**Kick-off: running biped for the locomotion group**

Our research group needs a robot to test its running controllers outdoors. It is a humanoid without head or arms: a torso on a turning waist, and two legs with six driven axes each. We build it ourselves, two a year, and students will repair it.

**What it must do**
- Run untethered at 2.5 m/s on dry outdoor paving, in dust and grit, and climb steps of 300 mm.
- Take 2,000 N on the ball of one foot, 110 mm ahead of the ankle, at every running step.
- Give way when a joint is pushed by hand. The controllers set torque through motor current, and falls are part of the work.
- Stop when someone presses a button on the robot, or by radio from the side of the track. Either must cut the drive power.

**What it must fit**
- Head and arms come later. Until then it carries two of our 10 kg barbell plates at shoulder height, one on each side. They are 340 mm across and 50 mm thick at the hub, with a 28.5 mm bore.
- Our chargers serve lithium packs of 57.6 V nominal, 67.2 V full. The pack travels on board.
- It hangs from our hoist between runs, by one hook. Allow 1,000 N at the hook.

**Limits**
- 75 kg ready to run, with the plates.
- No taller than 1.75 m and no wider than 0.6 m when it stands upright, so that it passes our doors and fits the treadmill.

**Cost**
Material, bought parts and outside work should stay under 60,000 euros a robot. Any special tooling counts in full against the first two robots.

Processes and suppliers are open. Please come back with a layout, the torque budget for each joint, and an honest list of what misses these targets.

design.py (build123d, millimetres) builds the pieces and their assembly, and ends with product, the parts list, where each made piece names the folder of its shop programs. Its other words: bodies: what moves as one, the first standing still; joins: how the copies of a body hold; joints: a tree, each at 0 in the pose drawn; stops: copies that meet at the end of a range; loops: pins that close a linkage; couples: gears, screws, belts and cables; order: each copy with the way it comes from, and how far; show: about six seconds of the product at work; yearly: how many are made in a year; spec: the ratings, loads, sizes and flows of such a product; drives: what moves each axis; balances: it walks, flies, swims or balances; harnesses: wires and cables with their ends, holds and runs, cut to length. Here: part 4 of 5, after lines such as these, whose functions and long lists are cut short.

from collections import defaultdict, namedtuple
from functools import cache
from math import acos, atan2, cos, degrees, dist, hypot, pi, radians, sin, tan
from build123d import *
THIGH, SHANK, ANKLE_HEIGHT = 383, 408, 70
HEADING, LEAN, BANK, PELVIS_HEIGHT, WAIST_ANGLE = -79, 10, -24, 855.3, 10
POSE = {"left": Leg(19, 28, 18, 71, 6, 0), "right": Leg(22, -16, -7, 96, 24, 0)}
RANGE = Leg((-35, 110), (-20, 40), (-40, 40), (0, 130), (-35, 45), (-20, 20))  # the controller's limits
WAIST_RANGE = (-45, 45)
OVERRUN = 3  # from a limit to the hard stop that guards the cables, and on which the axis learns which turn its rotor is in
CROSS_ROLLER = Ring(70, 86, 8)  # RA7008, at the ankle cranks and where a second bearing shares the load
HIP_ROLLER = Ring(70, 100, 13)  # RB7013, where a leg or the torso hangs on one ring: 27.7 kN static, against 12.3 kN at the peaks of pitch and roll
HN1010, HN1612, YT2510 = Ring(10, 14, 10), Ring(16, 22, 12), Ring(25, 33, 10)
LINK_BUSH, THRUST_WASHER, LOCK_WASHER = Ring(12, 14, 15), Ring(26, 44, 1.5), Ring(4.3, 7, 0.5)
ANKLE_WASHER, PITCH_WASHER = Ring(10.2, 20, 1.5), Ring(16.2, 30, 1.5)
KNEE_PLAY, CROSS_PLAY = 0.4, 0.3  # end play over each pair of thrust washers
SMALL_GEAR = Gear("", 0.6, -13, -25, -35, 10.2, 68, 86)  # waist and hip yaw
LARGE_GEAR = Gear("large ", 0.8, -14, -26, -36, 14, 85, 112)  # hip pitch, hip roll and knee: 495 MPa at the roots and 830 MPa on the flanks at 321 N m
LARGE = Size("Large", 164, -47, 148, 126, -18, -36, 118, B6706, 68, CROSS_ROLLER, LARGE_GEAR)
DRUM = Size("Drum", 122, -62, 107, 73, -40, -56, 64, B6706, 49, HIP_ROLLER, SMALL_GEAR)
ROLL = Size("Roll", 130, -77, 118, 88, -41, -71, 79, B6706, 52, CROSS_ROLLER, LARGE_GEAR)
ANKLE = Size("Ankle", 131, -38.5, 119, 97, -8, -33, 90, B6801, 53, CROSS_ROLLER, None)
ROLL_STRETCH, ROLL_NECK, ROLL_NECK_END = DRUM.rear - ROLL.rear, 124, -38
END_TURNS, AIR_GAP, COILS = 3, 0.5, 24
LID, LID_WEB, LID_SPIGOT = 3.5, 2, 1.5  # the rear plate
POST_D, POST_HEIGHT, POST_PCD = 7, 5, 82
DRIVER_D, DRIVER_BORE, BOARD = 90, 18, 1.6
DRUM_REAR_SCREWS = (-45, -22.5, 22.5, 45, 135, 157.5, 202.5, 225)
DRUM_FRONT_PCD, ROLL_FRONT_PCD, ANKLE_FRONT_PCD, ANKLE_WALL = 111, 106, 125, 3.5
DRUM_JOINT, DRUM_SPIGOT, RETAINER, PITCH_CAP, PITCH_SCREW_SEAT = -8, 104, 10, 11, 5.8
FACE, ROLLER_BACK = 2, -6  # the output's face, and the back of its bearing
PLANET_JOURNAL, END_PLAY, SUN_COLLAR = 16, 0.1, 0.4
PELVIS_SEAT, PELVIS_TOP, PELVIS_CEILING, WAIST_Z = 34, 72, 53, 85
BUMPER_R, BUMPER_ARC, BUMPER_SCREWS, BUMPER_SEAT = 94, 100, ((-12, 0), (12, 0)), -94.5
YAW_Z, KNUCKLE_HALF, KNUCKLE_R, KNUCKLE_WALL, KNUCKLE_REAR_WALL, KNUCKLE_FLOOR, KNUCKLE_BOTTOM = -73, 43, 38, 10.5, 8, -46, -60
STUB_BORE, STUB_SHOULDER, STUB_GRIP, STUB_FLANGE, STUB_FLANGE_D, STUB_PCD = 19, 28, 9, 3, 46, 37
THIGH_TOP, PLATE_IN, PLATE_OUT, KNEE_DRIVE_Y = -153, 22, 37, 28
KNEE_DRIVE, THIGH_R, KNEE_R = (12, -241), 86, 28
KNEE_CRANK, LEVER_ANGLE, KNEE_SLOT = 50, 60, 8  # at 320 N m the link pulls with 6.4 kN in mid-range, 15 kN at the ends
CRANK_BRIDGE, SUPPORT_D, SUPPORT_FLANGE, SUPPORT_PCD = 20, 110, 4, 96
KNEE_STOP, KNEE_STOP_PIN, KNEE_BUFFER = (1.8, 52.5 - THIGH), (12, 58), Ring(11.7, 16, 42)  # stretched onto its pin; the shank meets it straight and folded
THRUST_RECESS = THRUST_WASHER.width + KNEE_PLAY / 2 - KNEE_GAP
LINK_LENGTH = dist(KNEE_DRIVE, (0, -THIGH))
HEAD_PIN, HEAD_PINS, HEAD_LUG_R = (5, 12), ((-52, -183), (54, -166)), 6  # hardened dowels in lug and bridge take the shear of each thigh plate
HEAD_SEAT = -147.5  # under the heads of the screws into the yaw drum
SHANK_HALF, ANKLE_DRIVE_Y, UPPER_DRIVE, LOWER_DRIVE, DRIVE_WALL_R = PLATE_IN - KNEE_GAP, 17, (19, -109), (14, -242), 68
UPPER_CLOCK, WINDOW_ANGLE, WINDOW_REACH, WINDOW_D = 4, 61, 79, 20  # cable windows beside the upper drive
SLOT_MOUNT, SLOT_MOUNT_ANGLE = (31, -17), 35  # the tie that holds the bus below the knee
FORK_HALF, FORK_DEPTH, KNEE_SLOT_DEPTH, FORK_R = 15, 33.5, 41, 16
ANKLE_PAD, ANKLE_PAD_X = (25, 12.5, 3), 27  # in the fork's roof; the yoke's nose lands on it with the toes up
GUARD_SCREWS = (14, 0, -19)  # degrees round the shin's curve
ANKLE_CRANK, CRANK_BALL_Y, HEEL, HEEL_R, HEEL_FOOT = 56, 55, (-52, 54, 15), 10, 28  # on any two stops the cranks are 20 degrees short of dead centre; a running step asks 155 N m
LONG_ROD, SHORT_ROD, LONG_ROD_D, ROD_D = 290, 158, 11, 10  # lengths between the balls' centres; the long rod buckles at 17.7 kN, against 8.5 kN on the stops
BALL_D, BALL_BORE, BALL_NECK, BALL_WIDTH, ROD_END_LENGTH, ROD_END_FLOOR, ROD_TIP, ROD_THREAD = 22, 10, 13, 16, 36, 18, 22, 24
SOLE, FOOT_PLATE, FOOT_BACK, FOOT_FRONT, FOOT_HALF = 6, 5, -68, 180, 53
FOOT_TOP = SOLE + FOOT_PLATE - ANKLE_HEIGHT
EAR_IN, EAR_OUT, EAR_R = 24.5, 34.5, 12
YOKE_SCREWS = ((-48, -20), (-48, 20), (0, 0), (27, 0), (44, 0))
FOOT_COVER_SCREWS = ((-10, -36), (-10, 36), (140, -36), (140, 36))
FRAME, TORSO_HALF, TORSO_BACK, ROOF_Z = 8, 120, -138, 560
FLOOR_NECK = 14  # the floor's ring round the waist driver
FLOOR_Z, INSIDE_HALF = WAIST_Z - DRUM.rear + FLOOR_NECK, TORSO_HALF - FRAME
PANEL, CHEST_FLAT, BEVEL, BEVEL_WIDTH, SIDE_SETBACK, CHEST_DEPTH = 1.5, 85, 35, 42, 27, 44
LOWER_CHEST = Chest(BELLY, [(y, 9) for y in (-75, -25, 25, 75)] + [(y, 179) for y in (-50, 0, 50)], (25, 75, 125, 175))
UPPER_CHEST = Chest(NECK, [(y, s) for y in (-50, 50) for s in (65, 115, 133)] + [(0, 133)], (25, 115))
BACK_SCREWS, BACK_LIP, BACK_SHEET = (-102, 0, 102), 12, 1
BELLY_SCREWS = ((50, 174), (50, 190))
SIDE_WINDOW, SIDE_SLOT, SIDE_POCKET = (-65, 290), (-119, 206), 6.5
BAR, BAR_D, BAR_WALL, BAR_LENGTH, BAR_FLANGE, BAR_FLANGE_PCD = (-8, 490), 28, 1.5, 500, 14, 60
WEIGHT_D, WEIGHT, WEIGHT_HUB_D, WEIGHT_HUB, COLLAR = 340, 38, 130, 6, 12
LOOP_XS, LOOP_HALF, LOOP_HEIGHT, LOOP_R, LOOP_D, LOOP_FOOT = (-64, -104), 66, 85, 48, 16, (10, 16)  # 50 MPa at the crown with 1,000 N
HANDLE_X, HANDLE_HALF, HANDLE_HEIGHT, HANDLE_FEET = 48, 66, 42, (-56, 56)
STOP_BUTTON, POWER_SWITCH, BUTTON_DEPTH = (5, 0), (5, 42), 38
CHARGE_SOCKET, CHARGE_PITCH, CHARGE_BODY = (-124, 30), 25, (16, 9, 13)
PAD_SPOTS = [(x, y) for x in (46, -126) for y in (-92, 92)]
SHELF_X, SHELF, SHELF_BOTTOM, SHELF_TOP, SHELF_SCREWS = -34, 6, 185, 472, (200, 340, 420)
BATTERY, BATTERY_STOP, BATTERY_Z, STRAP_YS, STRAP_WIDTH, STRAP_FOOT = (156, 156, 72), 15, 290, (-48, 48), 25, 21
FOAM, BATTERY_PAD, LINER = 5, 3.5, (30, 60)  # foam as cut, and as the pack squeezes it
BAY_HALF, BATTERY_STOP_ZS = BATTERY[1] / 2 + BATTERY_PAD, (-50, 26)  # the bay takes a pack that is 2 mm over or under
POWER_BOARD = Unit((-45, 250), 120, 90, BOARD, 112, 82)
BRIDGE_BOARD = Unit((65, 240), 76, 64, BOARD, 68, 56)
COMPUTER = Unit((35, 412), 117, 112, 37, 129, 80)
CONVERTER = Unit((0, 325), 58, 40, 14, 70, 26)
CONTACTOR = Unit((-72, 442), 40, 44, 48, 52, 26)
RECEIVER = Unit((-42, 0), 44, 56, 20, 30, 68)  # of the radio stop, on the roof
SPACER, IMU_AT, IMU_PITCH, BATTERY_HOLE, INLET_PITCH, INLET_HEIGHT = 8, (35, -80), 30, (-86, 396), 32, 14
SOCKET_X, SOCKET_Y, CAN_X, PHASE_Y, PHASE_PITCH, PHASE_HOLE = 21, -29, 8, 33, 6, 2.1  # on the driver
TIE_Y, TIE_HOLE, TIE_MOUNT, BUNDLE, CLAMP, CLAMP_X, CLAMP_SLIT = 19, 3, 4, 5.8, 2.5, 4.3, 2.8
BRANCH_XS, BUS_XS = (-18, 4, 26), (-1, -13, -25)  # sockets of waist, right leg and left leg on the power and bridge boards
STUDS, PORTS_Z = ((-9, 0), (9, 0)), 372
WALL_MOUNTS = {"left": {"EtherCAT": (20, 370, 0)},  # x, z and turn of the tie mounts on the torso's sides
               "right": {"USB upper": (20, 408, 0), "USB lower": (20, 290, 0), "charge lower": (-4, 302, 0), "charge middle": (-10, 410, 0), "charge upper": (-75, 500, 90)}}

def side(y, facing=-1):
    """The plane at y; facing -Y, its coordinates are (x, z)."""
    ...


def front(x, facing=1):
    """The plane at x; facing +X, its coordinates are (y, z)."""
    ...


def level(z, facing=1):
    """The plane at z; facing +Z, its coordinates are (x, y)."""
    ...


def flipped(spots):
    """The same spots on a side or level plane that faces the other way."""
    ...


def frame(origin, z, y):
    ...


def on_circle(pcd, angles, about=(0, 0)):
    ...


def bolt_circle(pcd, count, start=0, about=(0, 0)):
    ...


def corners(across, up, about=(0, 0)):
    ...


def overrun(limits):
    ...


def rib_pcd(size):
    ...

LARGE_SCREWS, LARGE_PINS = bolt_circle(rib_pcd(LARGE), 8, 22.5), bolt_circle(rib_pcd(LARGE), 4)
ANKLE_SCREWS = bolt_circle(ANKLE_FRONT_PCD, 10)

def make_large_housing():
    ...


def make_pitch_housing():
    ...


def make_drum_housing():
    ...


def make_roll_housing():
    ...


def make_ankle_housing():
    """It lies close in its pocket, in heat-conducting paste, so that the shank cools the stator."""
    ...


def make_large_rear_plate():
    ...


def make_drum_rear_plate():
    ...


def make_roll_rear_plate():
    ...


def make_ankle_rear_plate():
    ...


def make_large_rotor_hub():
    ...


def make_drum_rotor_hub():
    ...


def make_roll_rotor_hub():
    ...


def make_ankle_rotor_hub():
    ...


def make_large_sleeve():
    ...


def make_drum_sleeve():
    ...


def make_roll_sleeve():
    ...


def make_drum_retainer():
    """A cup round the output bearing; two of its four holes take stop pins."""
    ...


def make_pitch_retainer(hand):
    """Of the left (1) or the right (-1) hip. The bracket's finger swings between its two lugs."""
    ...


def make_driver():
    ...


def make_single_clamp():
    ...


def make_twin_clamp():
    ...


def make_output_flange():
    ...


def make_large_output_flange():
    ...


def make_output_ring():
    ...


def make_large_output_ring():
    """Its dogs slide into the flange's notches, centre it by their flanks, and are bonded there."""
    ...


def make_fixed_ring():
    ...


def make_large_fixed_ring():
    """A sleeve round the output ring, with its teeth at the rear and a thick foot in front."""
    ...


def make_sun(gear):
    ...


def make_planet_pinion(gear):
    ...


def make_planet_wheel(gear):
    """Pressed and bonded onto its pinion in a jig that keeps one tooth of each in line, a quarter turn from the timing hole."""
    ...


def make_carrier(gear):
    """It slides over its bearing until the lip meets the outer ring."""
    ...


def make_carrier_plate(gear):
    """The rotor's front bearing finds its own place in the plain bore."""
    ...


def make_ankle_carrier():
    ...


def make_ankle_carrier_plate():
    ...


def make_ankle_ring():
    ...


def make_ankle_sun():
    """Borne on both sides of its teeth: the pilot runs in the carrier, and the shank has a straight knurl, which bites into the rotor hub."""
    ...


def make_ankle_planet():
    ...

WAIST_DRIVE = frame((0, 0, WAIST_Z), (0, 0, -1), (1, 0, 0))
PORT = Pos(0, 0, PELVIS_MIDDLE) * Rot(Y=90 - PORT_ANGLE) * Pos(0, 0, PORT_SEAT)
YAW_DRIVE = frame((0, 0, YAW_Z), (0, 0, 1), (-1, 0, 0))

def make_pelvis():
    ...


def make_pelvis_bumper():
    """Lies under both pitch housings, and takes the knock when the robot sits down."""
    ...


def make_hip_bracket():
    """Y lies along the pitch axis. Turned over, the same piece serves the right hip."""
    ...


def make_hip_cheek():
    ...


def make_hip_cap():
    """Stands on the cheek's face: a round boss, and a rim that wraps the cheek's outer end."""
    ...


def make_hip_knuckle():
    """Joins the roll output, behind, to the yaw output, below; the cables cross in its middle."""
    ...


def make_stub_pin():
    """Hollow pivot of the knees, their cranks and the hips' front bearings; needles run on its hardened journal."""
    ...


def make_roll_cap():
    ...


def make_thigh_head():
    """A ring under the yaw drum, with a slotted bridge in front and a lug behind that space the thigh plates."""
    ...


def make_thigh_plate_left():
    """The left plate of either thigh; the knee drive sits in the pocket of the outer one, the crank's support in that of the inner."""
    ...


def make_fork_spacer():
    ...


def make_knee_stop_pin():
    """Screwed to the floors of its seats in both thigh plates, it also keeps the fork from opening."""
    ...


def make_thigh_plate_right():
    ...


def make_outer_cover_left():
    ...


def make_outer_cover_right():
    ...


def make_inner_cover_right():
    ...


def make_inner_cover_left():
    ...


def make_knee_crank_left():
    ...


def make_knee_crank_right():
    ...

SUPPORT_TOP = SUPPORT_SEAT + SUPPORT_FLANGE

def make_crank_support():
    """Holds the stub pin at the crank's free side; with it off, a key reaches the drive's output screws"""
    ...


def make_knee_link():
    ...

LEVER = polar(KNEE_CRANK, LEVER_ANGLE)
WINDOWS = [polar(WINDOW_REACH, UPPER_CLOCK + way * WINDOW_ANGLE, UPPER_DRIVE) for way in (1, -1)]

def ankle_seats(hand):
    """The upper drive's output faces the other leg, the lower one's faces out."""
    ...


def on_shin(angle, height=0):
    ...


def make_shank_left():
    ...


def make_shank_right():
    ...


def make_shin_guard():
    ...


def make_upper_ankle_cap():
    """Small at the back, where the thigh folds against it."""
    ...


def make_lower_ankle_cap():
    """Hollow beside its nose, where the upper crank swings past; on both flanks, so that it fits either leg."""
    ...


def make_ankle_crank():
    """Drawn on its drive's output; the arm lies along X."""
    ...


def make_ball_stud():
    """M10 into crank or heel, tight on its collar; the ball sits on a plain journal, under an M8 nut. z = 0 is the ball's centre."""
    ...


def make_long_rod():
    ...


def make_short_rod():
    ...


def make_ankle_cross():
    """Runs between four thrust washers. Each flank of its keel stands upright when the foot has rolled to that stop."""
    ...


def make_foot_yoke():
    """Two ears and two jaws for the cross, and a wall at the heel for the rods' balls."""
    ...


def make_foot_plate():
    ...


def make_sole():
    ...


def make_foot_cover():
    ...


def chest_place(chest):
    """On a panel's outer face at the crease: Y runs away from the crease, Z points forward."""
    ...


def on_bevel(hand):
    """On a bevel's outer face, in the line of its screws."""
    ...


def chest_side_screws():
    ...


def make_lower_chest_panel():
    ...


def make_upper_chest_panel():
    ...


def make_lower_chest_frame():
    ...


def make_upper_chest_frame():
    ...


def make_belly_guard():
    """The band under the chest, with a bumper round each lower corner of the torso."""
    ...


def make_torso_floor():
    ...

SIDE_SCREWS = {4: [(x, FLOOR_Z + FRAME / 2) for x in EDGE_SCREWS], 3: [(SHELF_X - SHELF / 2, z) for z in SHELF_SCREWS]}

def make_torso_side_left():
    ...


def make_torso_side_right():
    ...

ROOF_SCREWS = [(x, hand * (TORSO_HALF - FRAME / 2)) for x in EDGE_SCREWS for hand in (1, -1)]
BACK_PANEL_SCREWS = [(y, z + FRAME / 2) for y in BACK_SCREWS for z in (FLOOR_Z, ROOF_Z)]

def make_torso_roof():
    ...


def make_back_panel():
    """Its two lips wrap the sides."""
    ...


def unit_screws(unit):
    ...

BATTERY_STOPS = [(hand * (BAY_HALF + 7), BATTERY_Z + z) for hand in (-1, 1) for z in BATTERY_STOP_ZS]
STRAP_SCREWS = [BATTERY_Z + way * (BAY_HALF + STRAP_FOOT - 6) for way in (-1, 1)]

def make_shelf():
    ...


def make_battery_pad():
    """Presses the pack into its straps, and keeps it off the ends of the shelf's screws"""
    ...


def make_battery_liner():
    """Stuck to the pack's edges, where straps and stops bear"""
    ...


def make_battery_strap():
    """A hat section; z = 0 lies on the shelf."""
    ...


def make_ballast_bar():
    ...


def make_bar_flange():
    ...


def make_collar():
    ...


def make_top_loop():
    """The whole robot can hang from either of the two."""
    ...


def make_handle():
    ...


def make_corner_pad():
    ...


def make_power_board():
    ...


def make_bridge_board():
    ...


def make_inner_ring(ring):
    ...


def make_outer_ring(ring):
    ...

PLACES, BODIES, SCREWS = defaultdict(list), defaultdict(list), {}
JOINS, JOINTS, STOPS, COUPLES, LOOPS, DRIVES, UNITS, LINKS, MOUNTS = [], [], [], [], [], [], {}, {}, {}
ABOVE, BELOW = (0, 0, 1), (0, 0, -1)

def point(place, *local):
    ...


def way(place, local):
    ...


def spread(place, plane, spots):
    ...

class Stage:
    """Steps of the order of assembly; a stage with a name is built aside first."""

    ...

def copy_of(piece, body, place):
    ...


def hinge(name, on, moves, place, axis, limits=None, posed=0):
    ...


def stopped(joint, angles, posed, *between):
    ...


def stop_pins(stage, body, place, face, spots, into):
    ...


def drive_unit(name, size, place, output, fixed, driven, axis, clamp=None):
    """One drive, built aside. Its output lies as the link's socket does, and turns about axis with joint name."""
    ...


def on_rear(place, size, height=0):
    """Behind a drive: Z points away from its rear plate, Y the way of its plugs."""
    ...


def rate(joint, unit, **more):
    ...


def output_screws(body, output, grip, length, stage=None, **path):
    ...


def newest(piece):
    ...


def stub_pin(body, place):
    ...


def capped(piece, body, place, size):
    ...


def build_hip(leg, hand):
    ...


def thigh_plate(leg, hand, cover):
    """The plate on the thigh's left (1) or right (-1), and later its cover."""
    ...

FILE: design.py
def build_thigh(leg, hand):
    thigh, crank, link, shank = (f"{leg} {name}" for name in ("thigh", "knee crank", "knee link", "shank"))
    place, bend = LINKS[thigh], POSE[leg].knee
    knee = LINKS[shank] = place * Pos(0, 0, -THIGH) * Rot(Y=bend)
    axis = way(place, (0, 1, 0))
    pinned = Stage(f"{leg} thigh head")
    head = pinned.put("Thigh head", thigh, place)
    for facing, seen in ((1, flipped), (-1, list)):
        pinned.put("Head pin", thigh, spread(place, side(facing * (PLATE_IN - HEAD_PIN[1] / 2), facing), seen(HEAD_PINS)), press=head)
    ORDER.fit(pinned, place, BELOW)
    ORDER.screws("ISO4762", 4, 25, thigh, spread(place * YAW_DRIVE, level(HEAD_SEAT - YAW_Z, -1), on_circle(rib_pcd(DRUM), DRUM_REAR_SCREWS)))
    thigh_plate(leg, hand, "Outer")

    centre = place * Pos(KNEE_DRIVE[0], hand * KNEE_DRIVE_Y, KNEE_DRIVE[1])
    drive, arm = centre * frame((0, 0, 0), (0, -hand, 0), (-1, 0, 0)), centre * Rot(Y=bend - LEVER_ANGLE) * side(0, -hand).location
    pin = arm * Pos(KNEE_CRANK, 0, KNEE_DRIVE_Y)
    hinge(f"{leg} knee", thigh, shank, knee, axis, RANGE.knee, bend)
    hinge(crank, thigh, crank, drive, axis)
    hinge(link, crank, link, pin, axis)
    LOOPS.append({"between": [link, shank], "at": point(knee, LEVER[0], 0, LEVER[1]), "axis": axis})
    ORDER.fit(drive_unit(crank, LARGE, drive, arm, thigh, crank, axis), drive, BELOW)
    ORDER.put("Lock washer", thigh, spread(drive, level(LARGE.rear + LID, -1), LARGE_SCREWS))
    ORDER.screws("ISO4762", 4, 50, thigh, spread(drive, level(LARGE.rear + LID - LOCK_WASHER.width, -1), LARGE_SCREWS))
    for name, x, z in ((thigh, -28, -190), (f"{leg} knee", -18, -297)):
        ORDER.mount(name, thigh, place * Pos(x, 0, z) * side(hand * (KNEE_DRIVE_Y - LARGE.rear), hand).location, UNITS[crank].lid)

    # The link is pinned to the crank on the bench, so that the press never loads the drive's bearing
    aside, rod, along = Stage(crank), Stage(link), Plane(pin.position, way(place, (-KNEE_DRIVE[0], 0, -THIGH - KNEE_DRIVE[1])), axis).location
    fork = aside.put(f"Knee crank {leg}", crank, arm)
    aside.put("Needle bush 25x10", crank, arm * Pos(0, 0, KNEE_DRIVE_Y + SHANK_HALF - YT2510.width), press=fork, glue=fork)
    bar = rod.put("Knee link", link, along)
    rod.put("Link bush", link, [along * Pos(x, 0, -LINK_BUSH.width / 2) for x in (0, LINK_LENGTH)], press=bar)
    aside.fit(rod, along, (1, 0, 0), 100)
    aside.put("Lever pin", crank, pin * Pos(0, 0, -20), travel=100, press=fork, glue=fork)
    ORDER.fit(aside, arm, ABOVE, 100)
    output_screws(crank, arm, KNEE_DRIVE_Y - KNEE_SLOT - FACE - 8, 20, travel=100)
    rate(f"{leg} knee", crank)

    stop = place * Pos(KNEE_STOP[0], 0, KNEE_STOP[1]) * side(0, -hand).location
    stop_pin = ORDER.put("Knee stop pin", thigh, stop, travel=60)
    buffer = ORDER.put("Knee buffer", thigh, stop * Pos(0, 0, -KNEE_BUFFER.width / 2), travel=60, press=stop_pin)
    thigh_plate(leg, -hand, "Inner")
    for facing in (1, -1):
        ORDER.screws("ISO10642", 5, 16, thigh, stop * level(facing * PLATE_OUT, facing).location, 60)
    support = place * Pos(KNEE_DRIVE[0], 0, KNEE_DRIVE[1]) * side(-hand * SHANK_HALF, -hand).location * Rot(Z=-hand * 22.5)
    ORDER.put("Crank support", thigh, support, travel=60)
    ORDER.screws("ISO10642", 4, 10, thigh, spread(support, level(SUPPORT_TOP), bolt_circle(SUPPORT_PCD, 4)), 60)
    stub_pin(thigh, support)

    lower = Stage(shank)
    frame_piece = lower.put(f"Shank {leg}", shank, knee)
    sides = [side(facing * SHANK_HALF, facing).location for facing in (1, -1)]
    for face in sides:
        lower.put("Needle bush 25x10", shank, knee * face * Pos(0, 0, -THRUST_RECESS - YT2510.width), press=frame_piece, glue=frame_piece)
        lower.put("Thrust washer", shank, knee * face * Pos(0, 0, -THRUST_RECESS), glue=frame_piece)
    lower.put("Ankle pad", shank, knee * Pos(ANKLE_PAD_X, 0) * level(FORK_DEPTH - SHANK, -1).location, glue=frame_piece)
    lower.mount(shank, shank, knee * Pos(SLOT_MOUNT[0], 0, SLOT_MOUNT[1]) * Rot(Y=SLOT_MOUNT_ANGLE - 90) * side(-hand * KNEE_SLOT, hand).location, frame_piece, (0, -hand, 0), 90)
    ORDER.fit(lower, place, BELOW)
    stopped(f"{leg} knee", (-OVERRUN, RANGE.knee[1]), bend, buffer, frame_piece)
    for face in sides:
        stub = stub_pin(thigh, place * Pos(0, 0, -THIGH) * face)
        if face is sides[hand < 0]:
            ORDER.put("Cable bush", thigh, place * Pos(0, 0, -THIGH) * face * Pos(0, 0, STUB_GRIP + STUB_FLANGE), press=stub)
    # The lever stands clear of the thigh; a C-frame press with its anvil on the far cheek keeps the force off the needles
    ORDER.put("Lever pin", shank, knee * side(20).location * Pos(*LEVER), press=frame_piece, glue=frame_piece)
    COVERS.put("Shin guard", shank, knee, (1, 0, -0.1), 50)
    for angle in GUARD_SCREWS:
        COVERS.screws("ISO4762", 3, 8, shank, knee * on_shin(angle, 3.5), 50)


def crank_angle(centre, offset, heel, length):
    """The angle, up from the shank's X, at which a rod of that length reaches its ball on the heel."""
    reach, flat = dist(centre, (heel.X, heel.Z)), length ** 2 - (heel.Y - offset) ** 2
    return degrees(atan2(heel.Z - centre[1], heel.X - centre[0]) + acos((reach ** 2 + ANKLE_CRANK ** 2 - flat) / (2 * reach * ANKLE_CRANK)))


def build_foot(leg, hand):
    pose, shank, cross, foot = POSE[leg], f"{leg} shank", f"{leg} ankle cross", f"{leg} foot"
    ankle = LINKS[shank] * Pos(0, 0, -SHANK) * Rot(Y=pose.ankle_pitch)
    place = LINKS[foot] = ankle * Rot(X=hand * pose.ankle_roll)
    hinge(f"{leg} ankle pitch", shank, cross, ankle, way(ankle, (0, 1, 0)), RANGE.ankle_pitch, pose.ankle_pitch)
    hinge(f"{leg} ankle roll", cross, foot, ankle, way(ankle, (hand, 0, 0)), RANGE.ankle_roll, pose.ankle_roll)
    stage, spider = Stage(foot), Stage(cross)
    block = spider.put("Ankle cross", cross, ankle)
    for facing in (1, -1):
        for face, cup, washer in ((side(facing * FORK_HALF, facing), HN1612, "Pitch washer"), (front(facing * EAR_IN, facing), HN1010, "Ankle washer")):
            on_cross = ankle * face.location * Pos(0, 0, -ANKLE_WASHER.width - CROSS_PLAY / 2)
            spider.put(f"Needle bush {cup.bore}x{cup.width}", cross, on_cross * Pos(0, 0, -cup.width - END_PLAY), press=block, glue=block)
            spider.put(washer, cross, on_cross, glue=block)
    plate = stage.put("Foot plate", foot, place)
    stage.put("Foot cover", foot, place)
    stage.screws("ISO4762", 3, 8, foot, spread(place, level(FOOT_TOP + 3.5), FOOT_COVER_SCREWS))
    yoke = stage.put("Foot yoke", foot, place)  # down through the cover
    for angle, meets in zip(overrun(RANGE.ankle_pitch), (yoke.replace("Foot yoke", "Ankle pad"), f"Shank {leg}-1")):
        stopped(f"{leg} ankle pitch", [angle], pose.ankle_pitch, meets, yoke)
    stopped(f"{leg} ankle roll", overrun(RANGE.ankle_roll), pose.ankle_roll, block, yoke)
    stage.screws("ISO10642", 5, 12, foot, spread(place, level(FOOT_TOP - FOOT_PLATE, -1), YOKE_SCREWS))
    stage.put("Sole", foot, place, BELOW, glue=plate)
    stage.fit(spider, place, ABOVE)
    for facing in (1, -1):
        stage.put("Roll pin", foot, place * front(facing * (EAR_OUT - 22), facing).location, press=yoke, glue=yoke)
    ORDER.fit(stage, place, BELOW)
    ORDER.put("Pitch pin", shank, ankle * side(20).location, press=f"Shank {leg}-1", glue=f"Shank {leg}-1")


def build_rod(rod, piece, length, crank, ball, heel, foot, axis):
    """The rods cross the drivers' caps, and go on after them."""
    run = heel.position - ball.position
    along = frame(ball.position, run, run.cross(Vector(axis)))
    rod.put(piece, rod.name, along)
    for end in (along, along * Pos(0, 0, length) * Rot(X=180)):
        rod.put("Thin nut M8", rod.name, end * Pos(0, 0, ROD_END_LENGTH), BELOW)
        eye = [copy_of("Rod end", rod.name, end), copy_of("Rod ball", *((crank, ball) if end is along else (foot, heel)))]
        rod.step(eye, end, BELOW, 60)
    for body, end in ((crank, ball), (foot, heel)):
        COVERS.put("Ball stud", body, end, travel=60)
    COVERS.fit(rod, ball, ABOVE, 60)
    for body, end in ((crank, ball), (foot, heel)):
        COVERS.put("Thin nut M8", body, end * Pos(0, 0, BALL_WIDTH / 2), travel=60)
    JOINTS.append({"name": rod.name, "type": "ball", "on": crank, "moves": rod.name, "at": point(ball, 0, 0, 0), "axis": axis})
    LOOPS.append({"between": [rod.name, foot], "type": "ball", "at": point(heel, 0, 0, 0), "axis": way(heel, ABOVE)})


def build_ankle_drives(leg, hand):
    shank, foot = f"{leg} shank", f"{leg} foot"
    place, axis, rods = LINKS[shank], way(LINKS[shank], (0, 1, 0)), []
    for tier, seat_place, centre, facing, piece, length in zip(("upper", "lower"), ankle_seats(hand), (UPPER_DRIVE, LOWER_DRIVE), (-hand, hand),
                                                               ("Long rod", "Short rod"), (LONG_ROD, SHORT_ROD)):
        crank, drive = f"{leg} {tier} crank", place * seat_place
        heel = LINKS[foot] * Pos(HEEL[0], 0, HEEL[2]) * side(facing * HEEL[1], facing).location
        angle = crank_angle(centre, facing * CRANK_BALL_Y, (place.inverse() * heel).position, length)
        arm = place * Pos(centre[0], 0, centre[1]) * Rot(Y=-angle) * side(facing * ANKLE_DRIVE_Y, facing).location
        ball = arm * Pos(ANKLE_CRANK, 0, CRANK_BALL_Y - ANKLE_DRIVE_Y)
        hinge(crank, shank, crank, drive, axis)
        ORDER.fit(drive_unit(crank, ANKLE, drive, arm, shank, crank, axis), drive, BELOW, 60)
        ORDER.screws("ISO10642", 4, 12, shank, spread(drive, level(SHANK_HALF - ANKLE_DRIVE_Y), ANKLE_SCREWS), 60)
        ORDER.put("Ankle crank", crank, arm, travel=60)
        output_screws(crank, arm, 6, 16, travel=60)
        capped(f"{tier.capitalize()} ankle cap", shank, drive, ANKLE)
        rods.append((Stage(f"{leg} {tier} rod"), piece, length, crank, ball, heel))
    for rod in rods:
        build_rod(*rod, foot, axis)
    # Both drives work both axes, and together give 265 N m or more in pitch; each axis is listed with one drive, rated at its crank
    rate(f"{leg} ankle pitch", f"{leg} upper crank", **{"with": f"{leg} ankle roll"})
    rate(f"{leg} ankle roll", f"{leg} lower crank", **{"with": f"{leg} ankle pitch"})


def build_waist():
    ORDER.put("Pelvis", "pelvis", PELVIS)
    hinge("waist", "pelvis", "torso", TORSO * WAIST_DRIVE, way(PELVIS, ABOVE), WAIST_RANGE, WAIST_ANGLE)
    drive = drive_unit("waist", DRUM, TORSO * WAIST_DRIVE, PELVIS * WAIST_DRIVE, "torso", "pelvis", way(PELVIS, BELOW), "Twin clamp")
    pin = stop_pins(drive, "torso", TORSO * WAIST_DRIVE, level(RETAINER), bolt_circle(DRUM_FRONT_PCD, 2, 90), newest("Drum retainer"))
    stopped("waist", overrun(WAIST_RANGE), WAIST_ANGLE, "Pelvis-1", pin)
    ORDER.fit(drive, PELVIS, ABOVE)
    output_screws("pelvis", PELVIS * WAIST_DRIVE, WAIST_Z - FACE - PELVIS_CEILING, 40, travel=55, then=[120 * v for v in way(PELVIS, (0, 1, 0))])
    rate("waist", "waist")
    COVERS.put("Port plug", "pelvis", PELVIS * PORT, travel=30, press="Pelvis-1")
    COVERS.put("Pelvis bumper", "pelvis", PELVIS, BELOW, 40)
    COVERS.screws("ISO4762", 3, 8, "pelvis", spread(PELVIS, level(BUMPER_SEAT, -1), BUMPER_SCREWS), 40)


def on_shelf(unit, height=0):
    return TORSO * front(SHELF_X + height).location * Pos(*unit.at)


def build_shelf():
    stage, back = Stage("shelf"), TORSO * Pos(0, 0, BATTERY_Z) * front(SHELF_X - SHELF, -1).location
    stage.put("Shelf", "torso", TORSO)
    stage.put("Battery stop", "torso", spread(TORSO, front(SHELF_X - SHELF, -1), BATTERY_STOPS))
    stage.screws("ISO4762", 3, 20, "torso", spread(TORSO, front(SHELF_X - SHELF - BATTERY_STOP, -1), BATTERY_STOPS))
    stage.put("Battery socket", "torso", INLET)
    stage.screws("ISO4762", 3, 8, "torso", spread(INLET, level(2.5), on_circle(INLET_PITCH, (0, 180))))
    stage.put("Battery pad", "torso", back, glue="Shelf-1")
    pack, middle = Stage("pack"), back * Pos(0, 0, BATTERY_PAD + 4 + LINER[1] / 2)
    pack.put("Battery", "torso", back * Pos(0, 0, BATTERY_PAD))
    for hand in (1, -1):
        pack.put("Battery liner", "torso", [middle * Pos(y, 0) * side(hand * BATTERY[1] / 2, hand).location for y in STRAP_YS], glue="Battery-1")
        pack.put("Battery liner", "torso", [middle * Pos(0, z) * front(hand * BATTERY[0] / 2, hand).location for z in BATTERY_STOP_ZS], glue="Battery-1")
    stage.fit(pack, back, ABOVE)
    for y in STRAP_YS:
        stage.put("Battery strap", "torso", back * Pos(y, 0) * Rot(Z=90))
        stage.screws("ISO7380", 4, 6, "torso", spread(back, level(PANEL), [(y, z - BATTERY_Z) for z in STRAP_SCREWS]))
    for piece, unit in (("Computer", COMPUTER), ("Converter", CONVERTER), ("Contactor", CONTACTOR)):
        stage.put(piece, "torso", on_shelf(unit))
        stage.screws("ISO4762", 3, 8, "torso", spread(on_shelf(unit), level(2.5), corners(unit.across, unit.up)))
    for piece, unit in (("Power board", POWER_BOARD), ("Bridge board", BRIDGE_BOARD)):
        stage.put("Spacer", "torso", spread(on_shelf(unit), level(0), corners(unit.across, unit.up)))
        stage.put(piece, "torso", on_shelf(unit, SPACER))
        stage.screws("ISO4762", 3, 14, "torso", spread(on_shelf(unit), level(SPACER + BOARD), corners(unit.across, unit.up)))
    stage.mount("computer", "torso", on_shelf(COMPUTER, COMPUTER.thickness) * Pos(-43, 0), "Computer-1")
    stage.mount("contactor", "torso", on_shelf(CONVERTER) * Pos(-55, 16), "Shelf-1")
    stage.mount("battery", "torso", on_shelf(CONVERTER) * Pos(-80, 24), "Shelf-1")
    for name, z in (("radio", 0), ("upper radio", 44)):
        stage.mount(name, "torso", on_shelf(COMPUTER, COMPUTER.thickness) * Pos(-22, z), "Computer-1")
    stage.mount("switch", "torso", on_shelf(COMPUTER, COMPUTER.thickness) * Pos(4, 0), "Computer-1")
    return stage


def build_torso():
    floor, roof = TORSO * Pos(0, 0, FLOOR_Z + FRAME), TORSO * Pos(0, 0, ROOF_Z + FRAME)
    ORDER.put("Torso floor", "torso", TORSO)
    ORDER.screws("ISO4762", 4, 35, "torso", spread(TORSO * WAIST_DRIVE, level(DRUM.rear - FLOOR_NECK - FRAME, -1), on_circle(rib_pcd(DRUM), DRUM_REAR_SCREWS)))
    ORDER.put("Inertial unit", "torso", floor * Pos(*IMU_AT))
    ORDER.screws("ISO4762", 3, 8, "torso", spread(floor, level(2.5), on_circle(IMU_PITCH, (0, 180), IMU_AT)))
    for name, hand in HANDS.items():
        wall, inside = Stage(f"{name} wall"), side(hand * (INSIDE_HALF + SIDE_POCKET), -hand).location
        plate = wall.put(f"Torso side {name}", "torso", TORSO)
        for mount, (x, z, turn) in WALL_MOUNTS[name].items():
            wall.mount(mount, "torso", TORSO * Pos(x, 0, z) * inside * Rot(Z=turn), plate)
        ORDER.fit(wall, TORSO, (0, hand, 0))
        if hand > 0:
            ORDER.fit(build_shelf(), TORSO, ABOVE, 400)
        for d, spots in SIDE_SCREWS.items():
            ORDER.screws("ISO7380", d, 16, "torso", spread(TORSO, side(hand * TORSO_HALF, hand), [(x, -hand * z) for x, z in spots]))

    top = Stage("roof")
    top.put("Torso roof", "torso", TORSO)
    for piece, spot in (("Stop button", STOP_BUTTON), ("Power switch", POWER_SWITCH)):
        top.put(piece, "torso", roof * Pos(*spot))
        top.put("Ring nut", "torso", roof * Pos(*spot, -FRAME - 6), BELOW)
    top.put("Handle", "torso", roof * Pos(HANDLE_X, 0))
    top.screws("ISO4762", 6, 16, "torso", spread(roof, level(-FRAME, -1), [(HANDLE_X, y) for y in HANDLE_FEET]))
    top.put("Stop receiver", "torso", roof * Pos(*RECEIVER.at))
    top.put("Charge socket", "torso", roof * Pos(*CHARGE_SOCKET) * Rot(Z=90))
    top.screws("ISO4762", 3, 8, "torso", spread(roof, level(2.5), unit_screws(RECEIVER) + on_circle(CHARGE_PITCH, (90, 270), CHARGE_SOCKET)))
    top.mount("charge roof", "torso", TORSO * Pos(-97, -30) * level(ROOF_Z + SIDE_POCKET, -1).location, "Torso roof-1")
    top.put("Charge cap", "torso", roof * Pos(*CHARGE_SOCKET, 2.5) * Rot(Z=90), press="Charge socket-1")
    for x in LOOP_XS:
        top.put("Top loop", "torso", roof * Pos(x, 0))
        top.put("Thin nut M10", "torso", spread(roof, level(-FRAME, -1), [(x, -LOOP_HALF), (x, LOOP_HALF)]))
    ORDER.fit(top, TORSO, ABOVE)
    ORDER.screws("ISO7380", 4, 16, "torso", spread(roof, level(0), ROOF_SCREWS))
    ORDER.put("Corner pad", "torso", spread(roof, level(0), PAD_SPOTS))
    ORDER.screws("ISO4762", 3, 10, "torso", spread(roof, level(3.5), PAD_SPOTS))


def close_torso():
    COVERS.put("Back panel", "torso", TORSO, (-1, 0, 0))
    COVERS.screws("ISO7380", 3, 8, "torso", spread(TORSO, front(TORSO_BACK - BACK_SHEET, -1), BACK_PANEL_SCREWS))
    for tier, chest in (("Lower", LOWER_CHEST), ("Upper", UPPER_CHEST)):
        stage, place = Stage(f"{tier.lower()} chest"), TORSO * chest_place(chest)
        stage.put(f"{tier} chest frame", "torso", place)
        stage.put(f"{tier} chest panel", "torso", place)
        stage.screws("TAPPING", 2.9, 9.5, "torso", spread(place, level(0), chest.face))
        for hand in (1, -1):
            stage.screws("TAPPING", 2.9, 9.5, "torso", spread(place, Plane(on_bevel(hand)), [(0, s) for s in chest.bevels]))
        COVERS.fit(stage, TORSO, (1, 0, 0))
    COVERS.put("Belly guard", "torso", TORSO, (1, 0, 0))
    COVERS.put("Ballast bar", "torso", TORSO * side(0).location * Pos(*BAR), travel=BAR_LENGTH)
    for hand in (1, -1):
        face, seen = side(hand * TORSO_HALF, hand), flipped if hand > 0 else list
        COVERS.screws("TAPPING", 2.9, 16, "torso", spread(TORSO, face, seen(chest_side_screws())))
        COVERS.screws("ISO4762", 3, 10, "torso", spread(TORSO, face.offset(3.5), seen(BELLY_SCREWS)))
        hub = spread(TORSO, face, seen([BAR]))[0] * Rot(Z=-hand * 90)
        COVERS.put("Bar flange", "torso", hub, travel=150)
        COVERS.screws("ISO4762", 5, 16, "torso", spread(hub, level(BAR_FLANGE - 5.5), bolt_circle(BAR_FLANGE_PCD, 4, 45)))
        COVERS.screws("ISO4026", 6, 6, "torso", hub * Pos(0, 0, BAR_FLANGE / 2) * front(BAR_D / 2 + 6).location)
        COVERS.put("Barbell plate", "torso", hub * Pos(0, 0, BAR_FLANGE), travel=150)
        collar = hub * Pos(0, 0, BAR_FLANGE + WEIGHT + 2 * WEIGHT_HUB)
        COVERS.put("Collar", "torso", collar)
        COVERS.screws("ISO4026", 6, 6, "torso", collar * Pos(0, 0, COLLAR / 2) * front(BAR_D / 2 + 6).location)
        COVERS.put("Bar plug", "torso", hub * Pos(0, 0, BAR_LENGTH / 2 - TORSO_HALF), press="Ballast bar-1")


PELVIS = Pos(0, 0, PELVIS_HEIGHT) * Rot(Z=HEADING) * Rot(Y=LEAN) * Rot(X=BANK)
TORSO = PELVIS * Rot(Z=WAIST_ANGLE)
INLET = TORSO * Pos(0, *BATTERY_HOLE) * front(SHELF_X - SHELF, -1).location
ORDER, COVERS, HANDS = Stage(), Stage(), {"left": 1, "right": -1}
build_waist()
for build in (build_hip, build_thigh, build_foot, build_ankle_drives):
    for leg_name, leg_hand in HANDS.items():
        build(leg_name, leg_hand)
build_torso()
close_torso()


# ======== Wiring ========
# Rails, drivers and cables
# VBAT, 48 to 67.2 V, 36 A (120 A peak): battery, keyed XT90 behind the back panel, time-lag 60 A fuse, contactor, VBUS.
# The charger's 6 A come from the capped socket in the roof, through a 10 A fuse and diodes on the power board.
# The power board charges the bus through 4.7 ohms before it closes the contactor, and returns braking current to the pack through diodes.
# VBUS: three fused XT60 branches of AWG12 in PTFE (28 A). Waist, 3 A; each leg, 16 A (72 A at a push-off) behind a time-lag 30 A,
# chained through the drivers of hip pitch, roll, yaw, knee and both ankle drives.
# +12V, 5 A: converter, fed ahead of the contactor through a 3 A fuse and the power switch. It supplies the computer, the bridge, the radio stop and the stop loop.
# Stop loop: the button and the radio stop's contact feed the contactor's coil and the precharge. After a stop the computer must arm it anew.
# Motors: three leads to the driver behind each, 11.8 A (50 A peak), and two from the winding's thermistor. There are no brakes and no fans.
# Encoders: on the rotors, read by a chip on that driver. At each start, on the hoist, every axis creeps to a hard stop and counts from there;
# an ankle goes onto a pitch and a roll stop at once, which sets both its cranks.
# Data: inertial unit to computer by USB, computer to bridge by EtherCAT, and one CAN pair from the bridge beside each branch.

HARNESSES, MOTOR_LEADS = [], {"Large": 50, "Drum": 32, "Roll": 36, "Ankle": 36}
LEAD_ROOM = 7  # the motor's leads stay this low over the driver, under the thigh's cover
Fork = namedtuple("Fork", "ends holds runs tie")  # the two plugs at one end of a bus, and the hold where their wires meet


def course(place, *spots, across=1, hand=1):
    return [point(place, across * x, hand * y, z) for x, y, z in spots]


def tie(copy, place, at, along):
    return {"tie": copy, "at": point(place, *at), "along": way(place, along)}


def terminal(copy, by, place, at, out, row, **more):
    return {"on": copy, "by": by, "at": point(place, *at), "out": way(place, out), "row": way(place, row), **more}


def socket(board, ref, **more):
    return {"board": board, "ref": f"J{ref}", "keyed": "label", **more}


def on_driver(unit):
    return on_rear(UNITS[unit].place, UNITS[unit].size, POST_HEIGHT)


def on_mount(name, d=BUNDLE):
    return tie(*MOUNTS[name], (0, 0, TIE_MOUNT + d / 2), (0, 1, 0))


def in_clamp(unit, across):
    x = across * CLAMP_X if UNITS[unit].clamp.startswith("Twin") else 0
    return {"by": UNITS[unit].clamp, "at": point(on_driver(unit), x, 0, BOARD + CLAMP / 2), "along": way(on_driver(unit), ABOVE)}


def driver_fork(name, unit, across, in_bore=False, threaded=True, **later):
    """Like sockets of a driver are in parallel. Where the wires are threaded through a bore, their plugs go on afterwards."""
    driver, place = UNITS[unit].driver, on_driver(unit)
    ends = {f"{name} {kind}": socket(driver, ref - across, fitted_in_place=threaded, **later) for kind, ref in (("supply", 2), ("data", 3))}
    if in_bore:
        hold = in_clamp(unit, across)
        supply = [60, *course(place, (21, 11, 7), (16, 18, 11), (8, 14, 16), (3, 4, 14), across=across)]
        data = [34, *course(place, (7, -14, 7), (3, -5, 12), across=across)]
    else:
        hold = tie(driver, place, (across * SOCKET_X, TIE_Y, BOARD + BUNDLE / 2), (0, 1, 0))
        supply, data = [18], [50, *course(place, (9.5, -12, 5), (10, 0, 6.5), (16, 9, 5.5), across=across)]
    return Fork(ends, {name: hold}, [[f"{name} supply", *supply, name], {"via": [f"{name} data", *data, name], "cover": "twisted"}], name)


def torso_fork(branch, name, hold, supply, data):
    ends = {"from supply": socket("Power board-1", 3 + branch, after="@shelf"), "from data": socket("Bridge board-1", 3 + branch, after="@shelf")}
    return Fork(ends, hold, [["from supply", *supply, name], {"via": ["from data", *data, name], "cover": "twisted"}], name)


def bus(name, after, first, span, second, amps, branch=None, holds=None, supple=False, braided=False):
    """supple: each pole is two thinner wires, which bear more twist, and the span is braided."""
    nets = [f"{branch}>VBUS", f"H_{branch}>CANH", f"L_{branch}>CANL"] if branch else ["VBUS", "CANH", "CANL"]
    gauge, count = ("AWG16", 2) if supple else ("AWG12", 1)
    poles = [("GND", "supply.1", f"{gauge} black PTFE flex", amps / count), (nets[0], "supply.2", f"{gauge} red PTFE flex", amps / count)] * count
    pair = [(nets[1], "data.1", "AWG26 yellow silicone", 0.05), (nets[2], "data.2", "AWG26 green silicone", 0.05)]
    run = {"via": [first.tie, *span, second.tie]} | ({"cover": "braid"} if supple or braided else {})
    HARNESSES.append({"name": name.capitalize(), "after": after, "ends": first.ends | second.ends, "holds": first.holds | second.holds | (holds or {}),
                      "runs": first.runs + second.runs + [run] * bool(span), "wires": [[net, f"from {pin}", f"to {pin}", *wire] for net, pin, *wire in poles + pair]})


def wire_motor(unit):
    drive, place = UNITS[unit], on_driver(unit)
    y, coils = drive.size.leads - 0.5, drive.size.rear - POST_HEIGHT - drive.size.back + END_TURNS
    rise = (y - PHASE_Y) / 4
    top, lean = min(2 + rise, LEAD_ROOM), 1 if drive.size.name == "Large" else 0.4
    cover = {} if drive.size in (DRUM, ROLL) else {"cover": "braid"}  # against the slot's edge; the drum's leads turn too tightly for it
    ends = {"stator": terminal(drive.stator, "lead", place, (0, y, coils), ABOVE, (1, 0, 0), pitch=3),
            "driver": {"board": drive.driver, "ref": "J5", "out": way(place, (0, lean, 1))}}
    phases = [[net, f"stator.{pin + 1}", f"driver.{pin}", f"AWG16 {colour} silicone", 11.8] for pin, (net, colour) in enumerate(zip("UVW", ("red", "yellow", "black")), 1)]
    sensor = [[net, f"stator.{pin}", f"driver.{pad}", "AWG28 white PTFE", 0.003] for net, pin, pad in (("WINDING", 1, 4), ("GND", 5, 5))]
    HARNESSES.append({"name": f"{unit} motor".capitalize(), "after": drive.driver, "ends": ends, "wires": phases + sensor,
                      "runs": [{"via": ["stator", MOTOR_LEADS[drive.size.name], *course(place, (0, y, -2), (0, y - rise, top), (0, PHASE_Y + rise, top)), "driver"], **cover}]})


def wire_leg(leg, hand):
    pitch, roll, yaw, knee, upper, lower = (f"{leg} {name}" for name in ("hip pitch", "hip roll", "hip yaw", "knee crank", "upper crank", "lower crank"))
    hip, knuckle, thigh, shank = (LINKS[f"{leg} {name}"] for name in ("hip", "knuckle", "thigh", "shank"))
    branch = 1 + (hand > 0)
    y, bridge_y = POWER_BOARD.at[0] + BRANCH_XS[branch], BRIDGE_BOARD.at[0] + BUS_XS[branch]
    start = torso_fork(branch, "from", {"from": in_clamp("waist", -hand)}, [105, *course(TORSO, (22, y + 3, 208), (19, y / 3, 188), (3, 5 * hand, 171))],
                       [100, *course(TORSO, (-2, bridge_y - 5, 205), (-7, 14, 180), (-3, 5 * hand, 167))])
    bus(f"{leg} waist bus", "@waist drive", start, [236, *course(TORSO, (0, CLAMP_X, 135), hand=hand), *course(PELVIS, (0, CLAMP_X, 100), (0, CLAMP_X, 60), (-10, 5, 30), (-36, 5, 16), (-48, 5, -5), (-40, 10, -24), hand=hand)],
        driver_fork("to", pitch, -hand), 16, leg.upper())
    bus(f"{pitch} bus", UNITS[pitch].clamp, driver_fork("from", pitch, hand, True),
        [235 + ROLL_STRETCH, *course(hip, (0, -115, 0), (0, -65, 0), (-4, -34, 0), (-16, -15, 0), (-38, -5, 0), (-100 - ROLL_STRETCH, -4, 0))], driver_fork("to", roll, 1, True, after=f"@{roll} drive"), 14)
    bus(f"{roll} bus", f"@{leg} knuckle", driver_fork("from", roll, -1, True),
        [255 + ROLL_STRETCH, *course(hip, (-100 - ROLL_STRETCH, 4, 0), (-55, 4, 0)), *course(knuckle, (-30, 4, -3), (-11, 2, -13), (-2, 0, -31), (0, 0, -60), (0, 0, -118), hand=hand)], driver_fork("to", yaw, -hand, True), 12)
    bus(f"{leg} thigh bus", f"@{knee} drive", driver_fork("from", yaw, hand, threaded=False),
        [145, *course(thigh, (-31, -19, -150), (-37, -10, -159), (-36, 6, -163), (-33, 28, -161), (-32, 60, -164), (-31, 76, -171), hand=hand), "mount",
         44, *course(thigh, (-26, 84, -205), (-19, 85, -216), hand=hand)], driver_fork("to", knee, -hand), 11, holds={"mount": on_mount(f"{leg} thigh")},
        braided=True)  # it lies over the rear plate's rim
    # The knee's 65 degrees each way twist the 44 mm that lie on its axis: 1480 degrees a metre, where these wires bear 1710.
    # It is tied into the shank on the bench, and threaded through the knee's pin afterwards
    lined = f"Cable bush-{1 + (hand < 0)}"
    bus(f"{leg} knee bus", MOUNTS[f"{leg} shank"][0], driver_fork("from", knee, hand, after=lined),
        [44, *course(thigh, (-16, 84, -266), (-20, 83, -280), hand=hand), "above",
         173, *course(thigh, (-18, 79, -313), (-16, 76, -325), (-8, 61, -347), (-2, 52, -372), (0, 46, -THIGH), (0, 30, -THIGH), (0, 10, -THIGH), hand=hand),
         *course(shank, (3, 2, -1), (14, -1, -6), hand=hand), "below",
         110, *course(shank, (44, 0, -27), (52, 9, -35), (53, 20, -38), hand=hand), *course(on_driver(upper), (61, 37, 5), (45, 35, 7), (28, 32, 6), across=hand)],
        driver_fork("to", upper, hand, after=f"@{upper} drive"), 6, holds={"above": on_mount(f"{leg} knee") | {"after": lined}, "below": on_mount(f"{leg} shank")}, supple=True)
    window = dist(LOWER_DRIVE, WINDOWS[1])
    bus(f"{leg} shank bus", f"@{lower} drive", driver_fork("from", upper, -hand, threaded=False),
        [90, *course(on_driver(upper), (28, 32, 6), (45, 35, 7), (62, 37, 4), (69, 38, -9), across=-hand), "window",
         100, *course(on_driver(lower), (0, window, -9), (3, window - 7, 4), (12, 58, 6.5), (20, 38, 5.5), across=hand)], driver_fork("to", lower, hand), 3,
        holds={"window": {"by": "glue", "on": f"Shank {leg}-1", "at": point(shank, WINDOWS[1][0] + (WINDOW_D - BUNDLE) / 2, 0, WINDOWS[1][1]), "along": way(shank, (0, 1, 0))}})


def lead(name, ref, far, run, wires, after="Bridge board-1", holds=None):
    """From a socket of the power board to one unit; wires as (net, size and colour, amps), pin by pin."""
    HARNESSES.append({"name": name, "after": after, "ends": {"board": socket("Power board-1", ref), "unit": far}, "holds": holds or {}, "runs": [["board", *run, "unit"]],
                      "wires": [[net, f"board.{pin}", f"unit.{pin}", *wire] for pin, (net, *wire) in enumerate(wires, 1)]})

def wire_torso():
    forward, left, computer, buttons = (1, 0, 0), (0, 1, 0), SHELF_X + COMPUTER.thickness, ROOF_Z + FRAME - BUTTON_DEPTH
    start = torso_fork(0, "to", {}, [125, *course(TORSO, (30, -60, 210), (44, -40, 185), (37, -24, 163))], [145, *course(TORSO, (5, 56, 208), (36, 10, 182), (36, -17, 164))])
    bus("waist bus", "@shelf", start, [], driver_fork("to", "waist", 1, threaded=False), 3, "WAIST")
    main = [("GND", "AWG8 black silicone", 36), ("VBAT", "AWG8 red silicone", 36)]
    HARNESSES.append({"name": "Battery lead", "after": "@roof",
                      "ends": {"pack": terminal("Battery-1", "lead", TORSO, (-80, -10, BATTERY_Z + BATTERY[1] / 2), ABOVE, forward, pitch=6),
                               "plug": terminal("Battery socket-1", "XT90", INLET, (0, 0, INLET_HEIGHT), ABOVE, forward)},
                      "runs": [["pack", 125, *course(TORSO, (-88, -18, 398), (-106, -48, 404), (-101, -78, 398)), "plug"]],
                      "wires": [[net, f"pack.{pin}", f"plug.{pin}", *wire] for pin, (net, *wire) in enumerate(main, 1)]})
    lead("Main lead", 1, terminal("Battery socket-1", "solder", INLET, (0, 0, -SHELF), BELOW, forward, pitch=11),
         [37, "mount", 62, *course(TORSO, (-14, -84, 386))], main, holds={"mount": on_mount("battery", 12.4)})
    studs = {str(pin): point(on_shelf(CONTACTOR), x, 0, CONTACTOR.thickness) for pin, (x, _) in enumerate(STUDS, 1)}
    lead("Contactor lead", 2, terminal("Contactor-1", "ring M5", on_shelf(CONTACTOR), (0, 0, CONTACTOR.thickness), (0, -1, 0), ABOVE, pins=studs),
         [110, *course(TORSO, (-4, -31, 277), (5, -42, 286), (-2, -50, 304), (-20, -54, 323)), "mount", 109, *course(TORSO, (-16, -58, 364), (10, -70, 396))],
         [("FUSED", "AWG8 red silicone", 35), ("VBUS", "AWG8 orange silicone", 35)], holds={"mount": on_mount("contactor", 12.4)})
    lead("Coil lead", 10, terminal("Contactor-1", "lead", on_shelf(CONTACTOR), (12, -CONTACTOR.height / 2, 26), (0, -1, 0), (1, 0, 0), pitch=2.5),
         [145, *course(TORSO, (-2, -60, 302), (0, -52, 370))], [("RUN", "AWG22 red", 0.3), ("COIL", "AWG22 black", 0.3)])
    HARNESSES.append({"name": "Converter lead", "after": "@roof",
                      "ends": {"board": socket("Power board-1", 6),
                               "unit": terminal("Converter-1", "lead", on_shelf(CONVERTER), (-20, 5, CONVERTER.thickness), ABOVE, (1, 0, 0), pitch=3),
                               "switch": terminal("Power switch-1", "screw", TORSO, (*POWER_SWITCH, buttons), BELOW, left, pitch=10)},
                      "holds": {"fork": {"at": point(TORSO, 11, -24, 309), "along": way(TORSO, ABOVE)}, "mount": on_mount("switch", 3.6)},
                      "runs": [["board", 34, *course(TORSO, (6, -26, 294)), "fork"], ["fork", 46, *course(TORSO, (2, -21, 326)), "unit"],
                               ["fork", 133, *course(TORSO, (14, -10, 332), (12, 33, 352), (10, 39, 385)), "mount", 125, *course(TORSO, (14, 40, 490), (8, 41, 513)), "switch"]],
                      "wires": [["AUX", "board.1", "switch.1", "AWG20 red", 1.3], ["ON", "switch.2", "unit.1", "AWG20 orange", 1.3], ["GND", "board.2", "unit.2", "AWG20 black", 1.3],
                                ["GND", "board.3", "unit.3", "AWG18 black", 5], ["+12V", "board.4", "unit.4", "AWG18 yellow", 5]]})
    lead("Computer lead", 7, terminal("Computer-1", "barrel", TORSO, (computer, 20, PORTS_Z), forward, left),
         [148, *course(TORSO, (18, 8, 288), (48, 14, 335), (50, 19, 364))], [("+12V", "AWG18 yellow", 3.4), ("GND", "AWG18 black", 3.4)])
    lead("Bridge lead", 8, socket("Bridge board-1", 1), [50, *course(TORSO, (2, 20, 236))],
         [("LOGIC", "AWG22 yellow", 0.3), ("GND", "AWG22 black", 0.3), ("ARM", "AWG24 white", 0.01), ("READY", "AWG24 grey", 0.01)])
    lead("Stop lead", 9, terminal("Stop button-1", "screw", TORSO, (*STOP_BUTTON, buttons), BELOW, left, pitch=10),
         [145, *course(TORSO, (8, -8, 304), (12, -8, 380)), "mount", 125, *course(TORSO, (14, -6, 490), (8, -2, 513))],
         [("LOOP", "AWG24 blue", 0.3), ("LOGIC", "AWG24 brown", 0.3)], "@roof", {"mount": on_mount("computer", 3)})
    lead("Radio lead", 11, terminal("Stop receiver-1", "lead", TORSO, (*RECEIVER.at, ROOF_Z + FRAME), BELOW, left, pitch=2),
         [150, *course(TORSO, (8, 2, 304), (12, 5, 380)), "mount", 45, "upper", 145, *course(TORSO, (13, 16, 490), (0, 18, 514), (-28, 8, 524), (-41, 1, 538))],
         [("LOGIC", "AWG24 brown", 0.1), ("GND", "AWG24 black", 0.1), ("LOOP", "AWG24 blue", 0.3), ("RUN", "AWG24 red", 0.3)], "@roof", {"mount": on_mount("radio", 3.6), "upper": on_mount("upper radio", 3.6)})
    lead("Charge lead", 12, terminal("Charge socket-1", "solder", TORSO, (*CHARGE_SOCKET, ROOF_Z + FRAME - CHARGE_BODY[2]), BELOW, left, pitch=7.2),
         [65, *course(TORSO, (10, -100, 264), (5, -107, 282)), "lower", 112, *course(TORSO, (-6, -107, 327)), "middle",
          135, *course(TORSO, (-16, -107, 440), (-29, -106, 478), (-46, -107, 498)), "upper",
          125, *course(TORSO, (-98, -100, 508), (-99, -70, 540), (-97, -52, 555)), "roof", 95, *course(TORSO, (-99, -8, 552), (-112, 12, 535), (-122, 27, 538))],
         [("GND", "AWG16 black silicone", 6), ("CHARGER", "AWG16 red silicone", 6)], "@roof", {name: on_mount(f"charge {name}") for name in ("lower", "middle", "upper", "roof")})
    HARNESSES.append({"name": "EtherCAT cable", "after": "@roof", "holds": {"mount": on_mount("EtherCAT", 3.8)},
                      "ends": {"computer": terminal("Computer-1", "RJ45", TORSO, (computer, 60, PORTS_Z + 70), forward, left), "bridge": socket("Bridge board-1", 2, out=way(TORSO, ABOVE))},
                      "runs": [["computer", 130, *course(TORSO, (52, 78, 438), (42, 104, 420)), "mount", 110, *course(TORSO, (0, 95, 335)), "bridge"]],
                      "cables": [{"kind": "Cat6 slim patch cable", "d": 3.8, "from": "computer", "to": "bridge", "amps": 0.1}]})
    HARNESSES.append({"name": "USB cable", "after": "@roof", "holds": {height: on_mount(f"USB {height}", 3.5) for height in ("upper", "lower")},
                      "ends": {"computer": terminal("Computer-1", "USB-C", TORSO, (computer, 0, PORTS_Z + 70), forward, ABOVE),
                               "sensor": terminal("Inertial unit-1", "micro USB", TORSO, (*IMU_AT, FLOOR_Z + FRAME + 11), ABOVE, left)},
                      "runs": [["computer", 149, *course(TORSO, (46, -18, 442), (41, -60, 443), (26, -98, 436)), "upper", 121, "lower", 107, *course(TORSO, (26, -100, 255)), "sensor"]],
                      "cables": [{"kind": "USB cable", "d": 3.5, "from": "computer", "to": "sensor", "amps": 0.1}]})


for unit_name in UNITS:
    wire_motor(unit_name)
for leg_name, leg_hand in HANDS.items():
    wire_leg(leg_name, leg_hand)
wire_torso()


def copies(piece, shape):
    return [place * shape for place in PLACES[piece]]


if __name__ == "__main__":
    assembly = Compound(children=[
        *copies("Pelvis", make_pelvis()),  # Pelvis
        *copies("Drum housing", make_drum_housing()),  # Drum housing
        *copies("Output flange", make_output_flange()),  # Output flange
        *copies("Large output flange", make_large_output_flange()),  # Large output flange
        *copies("Output ring", make_output_ring()),  # Output ring
        *copies("Large output ring", make_large_output_ring()),  # Large output ring
        *copies("Carrier", make_carrier(SMALL_GEAR)),  # Carrier
        *copies("Large carrier", make_carrier(LARGE_GEAR)),  # Large carrier
        *copies("Planet pinion", make_planet_pinion(SMALL_GEAR)),  # Planet pinion
        *copies("Large planet pinion", make_planet_pinion(LARGE_GEAR)),  # Large planet pinion
        *copies("Planet wheel", make_planet_wheel(SMALL_GEAR)),  # Planet wheel
        *copies("Large planet wheel", make_planet_wheel(LARGE_GEAR)),  # Large planet wheel
        *copies("Carrier plate", make_carrier_plate(SMALL_GEAR)),  # Carrier plate
        *copies("Large carrier plate", make_carrier_plate(LARGE_GEAR)),  # Large carrier plate
        *copies("Fixed ring", make_fixed_ring()),  # Fixed ring
        *copies("Large fixed ring", make_large_fixed_ring()),  # Large fixed ring
        *copies("Drum rotor hub", make_drum_rotor_hub()),  # Drum rotor hub
        *copies("Sun", make_sun(SMALL_GEAR)),  # Sun
        *copies("Large sun", make_sun(LARGE_GEAR)),  # Large sun
        *copies("Drum rear plate", make_drum_rear_plate()),  # Drum rear plate
        *copies("Driver", make_driver()),  # Driver
        *copies("Drum sleeve", make_drum_sleeve()),  # Drum sleeve
        *copies("Twin clamp", make_twin_clamp()),  # Twin clamp
        *copies("Drum retainer", make_drum_retainer()),  # Drum retainer
        *copies("Pelvis bumper", make_pelvis_bumper()),  # Pelvis bumper
        *copies("Large housing", make_large_housing()),  # Large housing
        *copies("Pitch housing", make_pitch_housing()),  # Pitch housing
        *copies("Roll housing", make_roll_housing()),  # Roll housing
        *copies("Roll rotor hub", make_roll_rotor_hub()),  # Roll rotor hub
        *copies("Roll sleeve", make_roll_sleeve()),  # Roll sleeve
        *copies("Roll rear plate", make_roll_rear_plate()),  # Roll rear plate
        *copies("Large rotor hub", make_large_rotor_hub()),  # Large rotor hub
        *copies("Large rear plate", make_large_rear_plate()),  # Large rear plate
        *copies("Large sleeve", make_large_sleeve()),  # Large sleeve
        *copies("Single clamp", make_single_clamp()),  # Single clamp
        *copies("Pitch retainer", make_pitch_retainer(1)),  # Pitch retainer
        *copies("Pitch retainer right", make_pitch_retainer(-1)),  # Pitch retainer right
        *copies("Hip bracket", make_hip_bracket()),  # Hip bracket
        *copies("Roll cap", make_roll_cap()),  # Roll cap
        *copies("Hip knuckle", make_hip_knuckle()),  # Hip knuckle
        *copies("Hip cheek", make_hip_cheek()),  # Hip cheek
        *copies("Stub pin", make_stub_pin()),  # Stub pin
        *copies("Hip cap", make_hip_cap()),  # Hip cap
        *copies("Thigh head", make_thigh_head()),  # Thigh head
        *copies("Thigh plate left", make_thigh_plate_left()),  # Thigh plate left
        *copies("Outer cover left", make_outer_cover_left()),  # Outer cover left
        *copies("Knee crank left", make_knee_crank_left()),  # Knee crank left
        *copies("Knee link", make_knee_link()),  # Knee link
        *copies("Fork spacer", make_fork_spacer()),  # Fork spacer
        *copies("Knee stop pin", make_knee_stop_pin()),  # Knee stop pin
        *copies("Thigh plate right", make_thigh_plate_right()),  # Thigh plate right
        *copies("Inner cover left", make_inner_cover_left()),  # Inner cover left
        *copies("Crank support", make_crank_support()),  # Crank support
        *copies("Shank left", make_shank_left()),  # Shank left
        *copies("Shin guard", make_shin_guard()),  # Shin guard
        *copies("Outer cover right", make_outer_cover_right()),  # Outer cover right
        *copies("Knee crank right", make_knee_crank_right()),  # Knee crank right
        *copies("Inner cover right", make_inner_cover_right()),  # Inner cover right
        *copies("Shank right", make_shank_right()),  # Shank right
        *copies("Ankle cross", make_ankle_cross()),  # Ankle cross
        *copies("Foot yoke", make_foot_yoke()),  # Foot yoke
        *copies("Foot plate", make_foot_plate()),  # Foot plate
        *copies("Sole", make_sole()),  # Sole
        *copies("Foot cover", make_foot_cover()),  # Foot cover
        *copies("Ankle housing", make_ankle_housing()),  # Ankle housing
        *copies("Ankle carrier", make_ankle_carrier()),  # Ankle carrier
        *copies("Ankle planet", make_ankle_planet()),  # Ankle planet
        *copies("Ankle carrier plate", make_ankle_carrier_plate()),  # Ankle carrier plate
        *copies("Ankle ring", make_ankle_ring()),  # Ankle ring
        *copies("Ankle rotor hub", make_ankle_rotor_hub()),  # Ankle rotor hub
        *copies("Ankle sun", make_ankle_sun()),  # Ankle sun
        *copies("Ankle rear plate", make_ankle_rear_plate()),  # Ankle rear plate
        *copies("Ankle crank", make_ankle_crank()),  # Ankle crank
        *copies("Upper ankle cap", make_upper_ankle_cap()),  # Upper ankle cap
        *copies("Lower ankle cap", make_lower_ankle_cap()),  # Lower ankle cap
        *copies("Long rod", make_long_rod()),  # Long rod
        *copies("Short rod", make_short_rod()),  # Short rod
        *copies("Ball stud", make_ball_stud()),  # Ball stud
        *copies("Torso floor", make_torso_floor()),  # Torso floor
        *copies("Torso side left", make_torso_side_left()),  # Torso side left
        *copies("Shelf", make_shelf()),  # Shelf
        *copies("Battery pad", make_battery_pad()),  # Battery pad
        *copies("Battery liner", make_battery_liner()),  # Battery liner
        *copies("Battery strap", make_battery_strap()),  # Battery strap
        *copies("Power board", make_power_board()),  # Power board
        *copies("Bridge board", make_bridge_board()),  # Bridge board
        *copies("Torso side right", make_torso_side_right()),  # Torso side right
        *copies("Torso roof", make_torso_roof()),  # Torso roof
        *copies("Handle", make_handle()),  # Handle
        *copies("Top loop", make_top_loop()),  # Top loop
        *copies("Corner pad", make_corner_pad()),  # Corner pad
        *copies("Back panel", make_back_panel()),  # Back panel
        *copies("Lower chest frame", make_lower_chest_frame()),  # Lower chest frame
        *copies("Lower chest panel", make_lower_chest_panel()),  # Lower chest panel
        *copies("Upper chest frame", make_upper_chest_frame()),  # Upper chest frame
        *copies("Upper chest panel", make_upper_chest_panel()),  # Upper chest panel
        *copies("Belly guard", make_belly_guard()),  # Belly guard
        *copies("Ballast bar", make_ballast_bar()),  # Ballast bar
        *copies("Bar flange", make_bar_flange()),  # Bar flange
        *copies("Collar", make_collar()),  # Collar
        *copies("Cross roller inner ring", make_inner_ring(CROSS_ROLLER)),  # Cross roller inner ring
        *copies("Cross roller outer ring", make_outer_ring(CROSS_ROLLER)),  # Cross roller outer ring
        *copies("Hip roller inner ring", make_inner_ring(HIP_ROLLER)),  # Hip roller inner ring
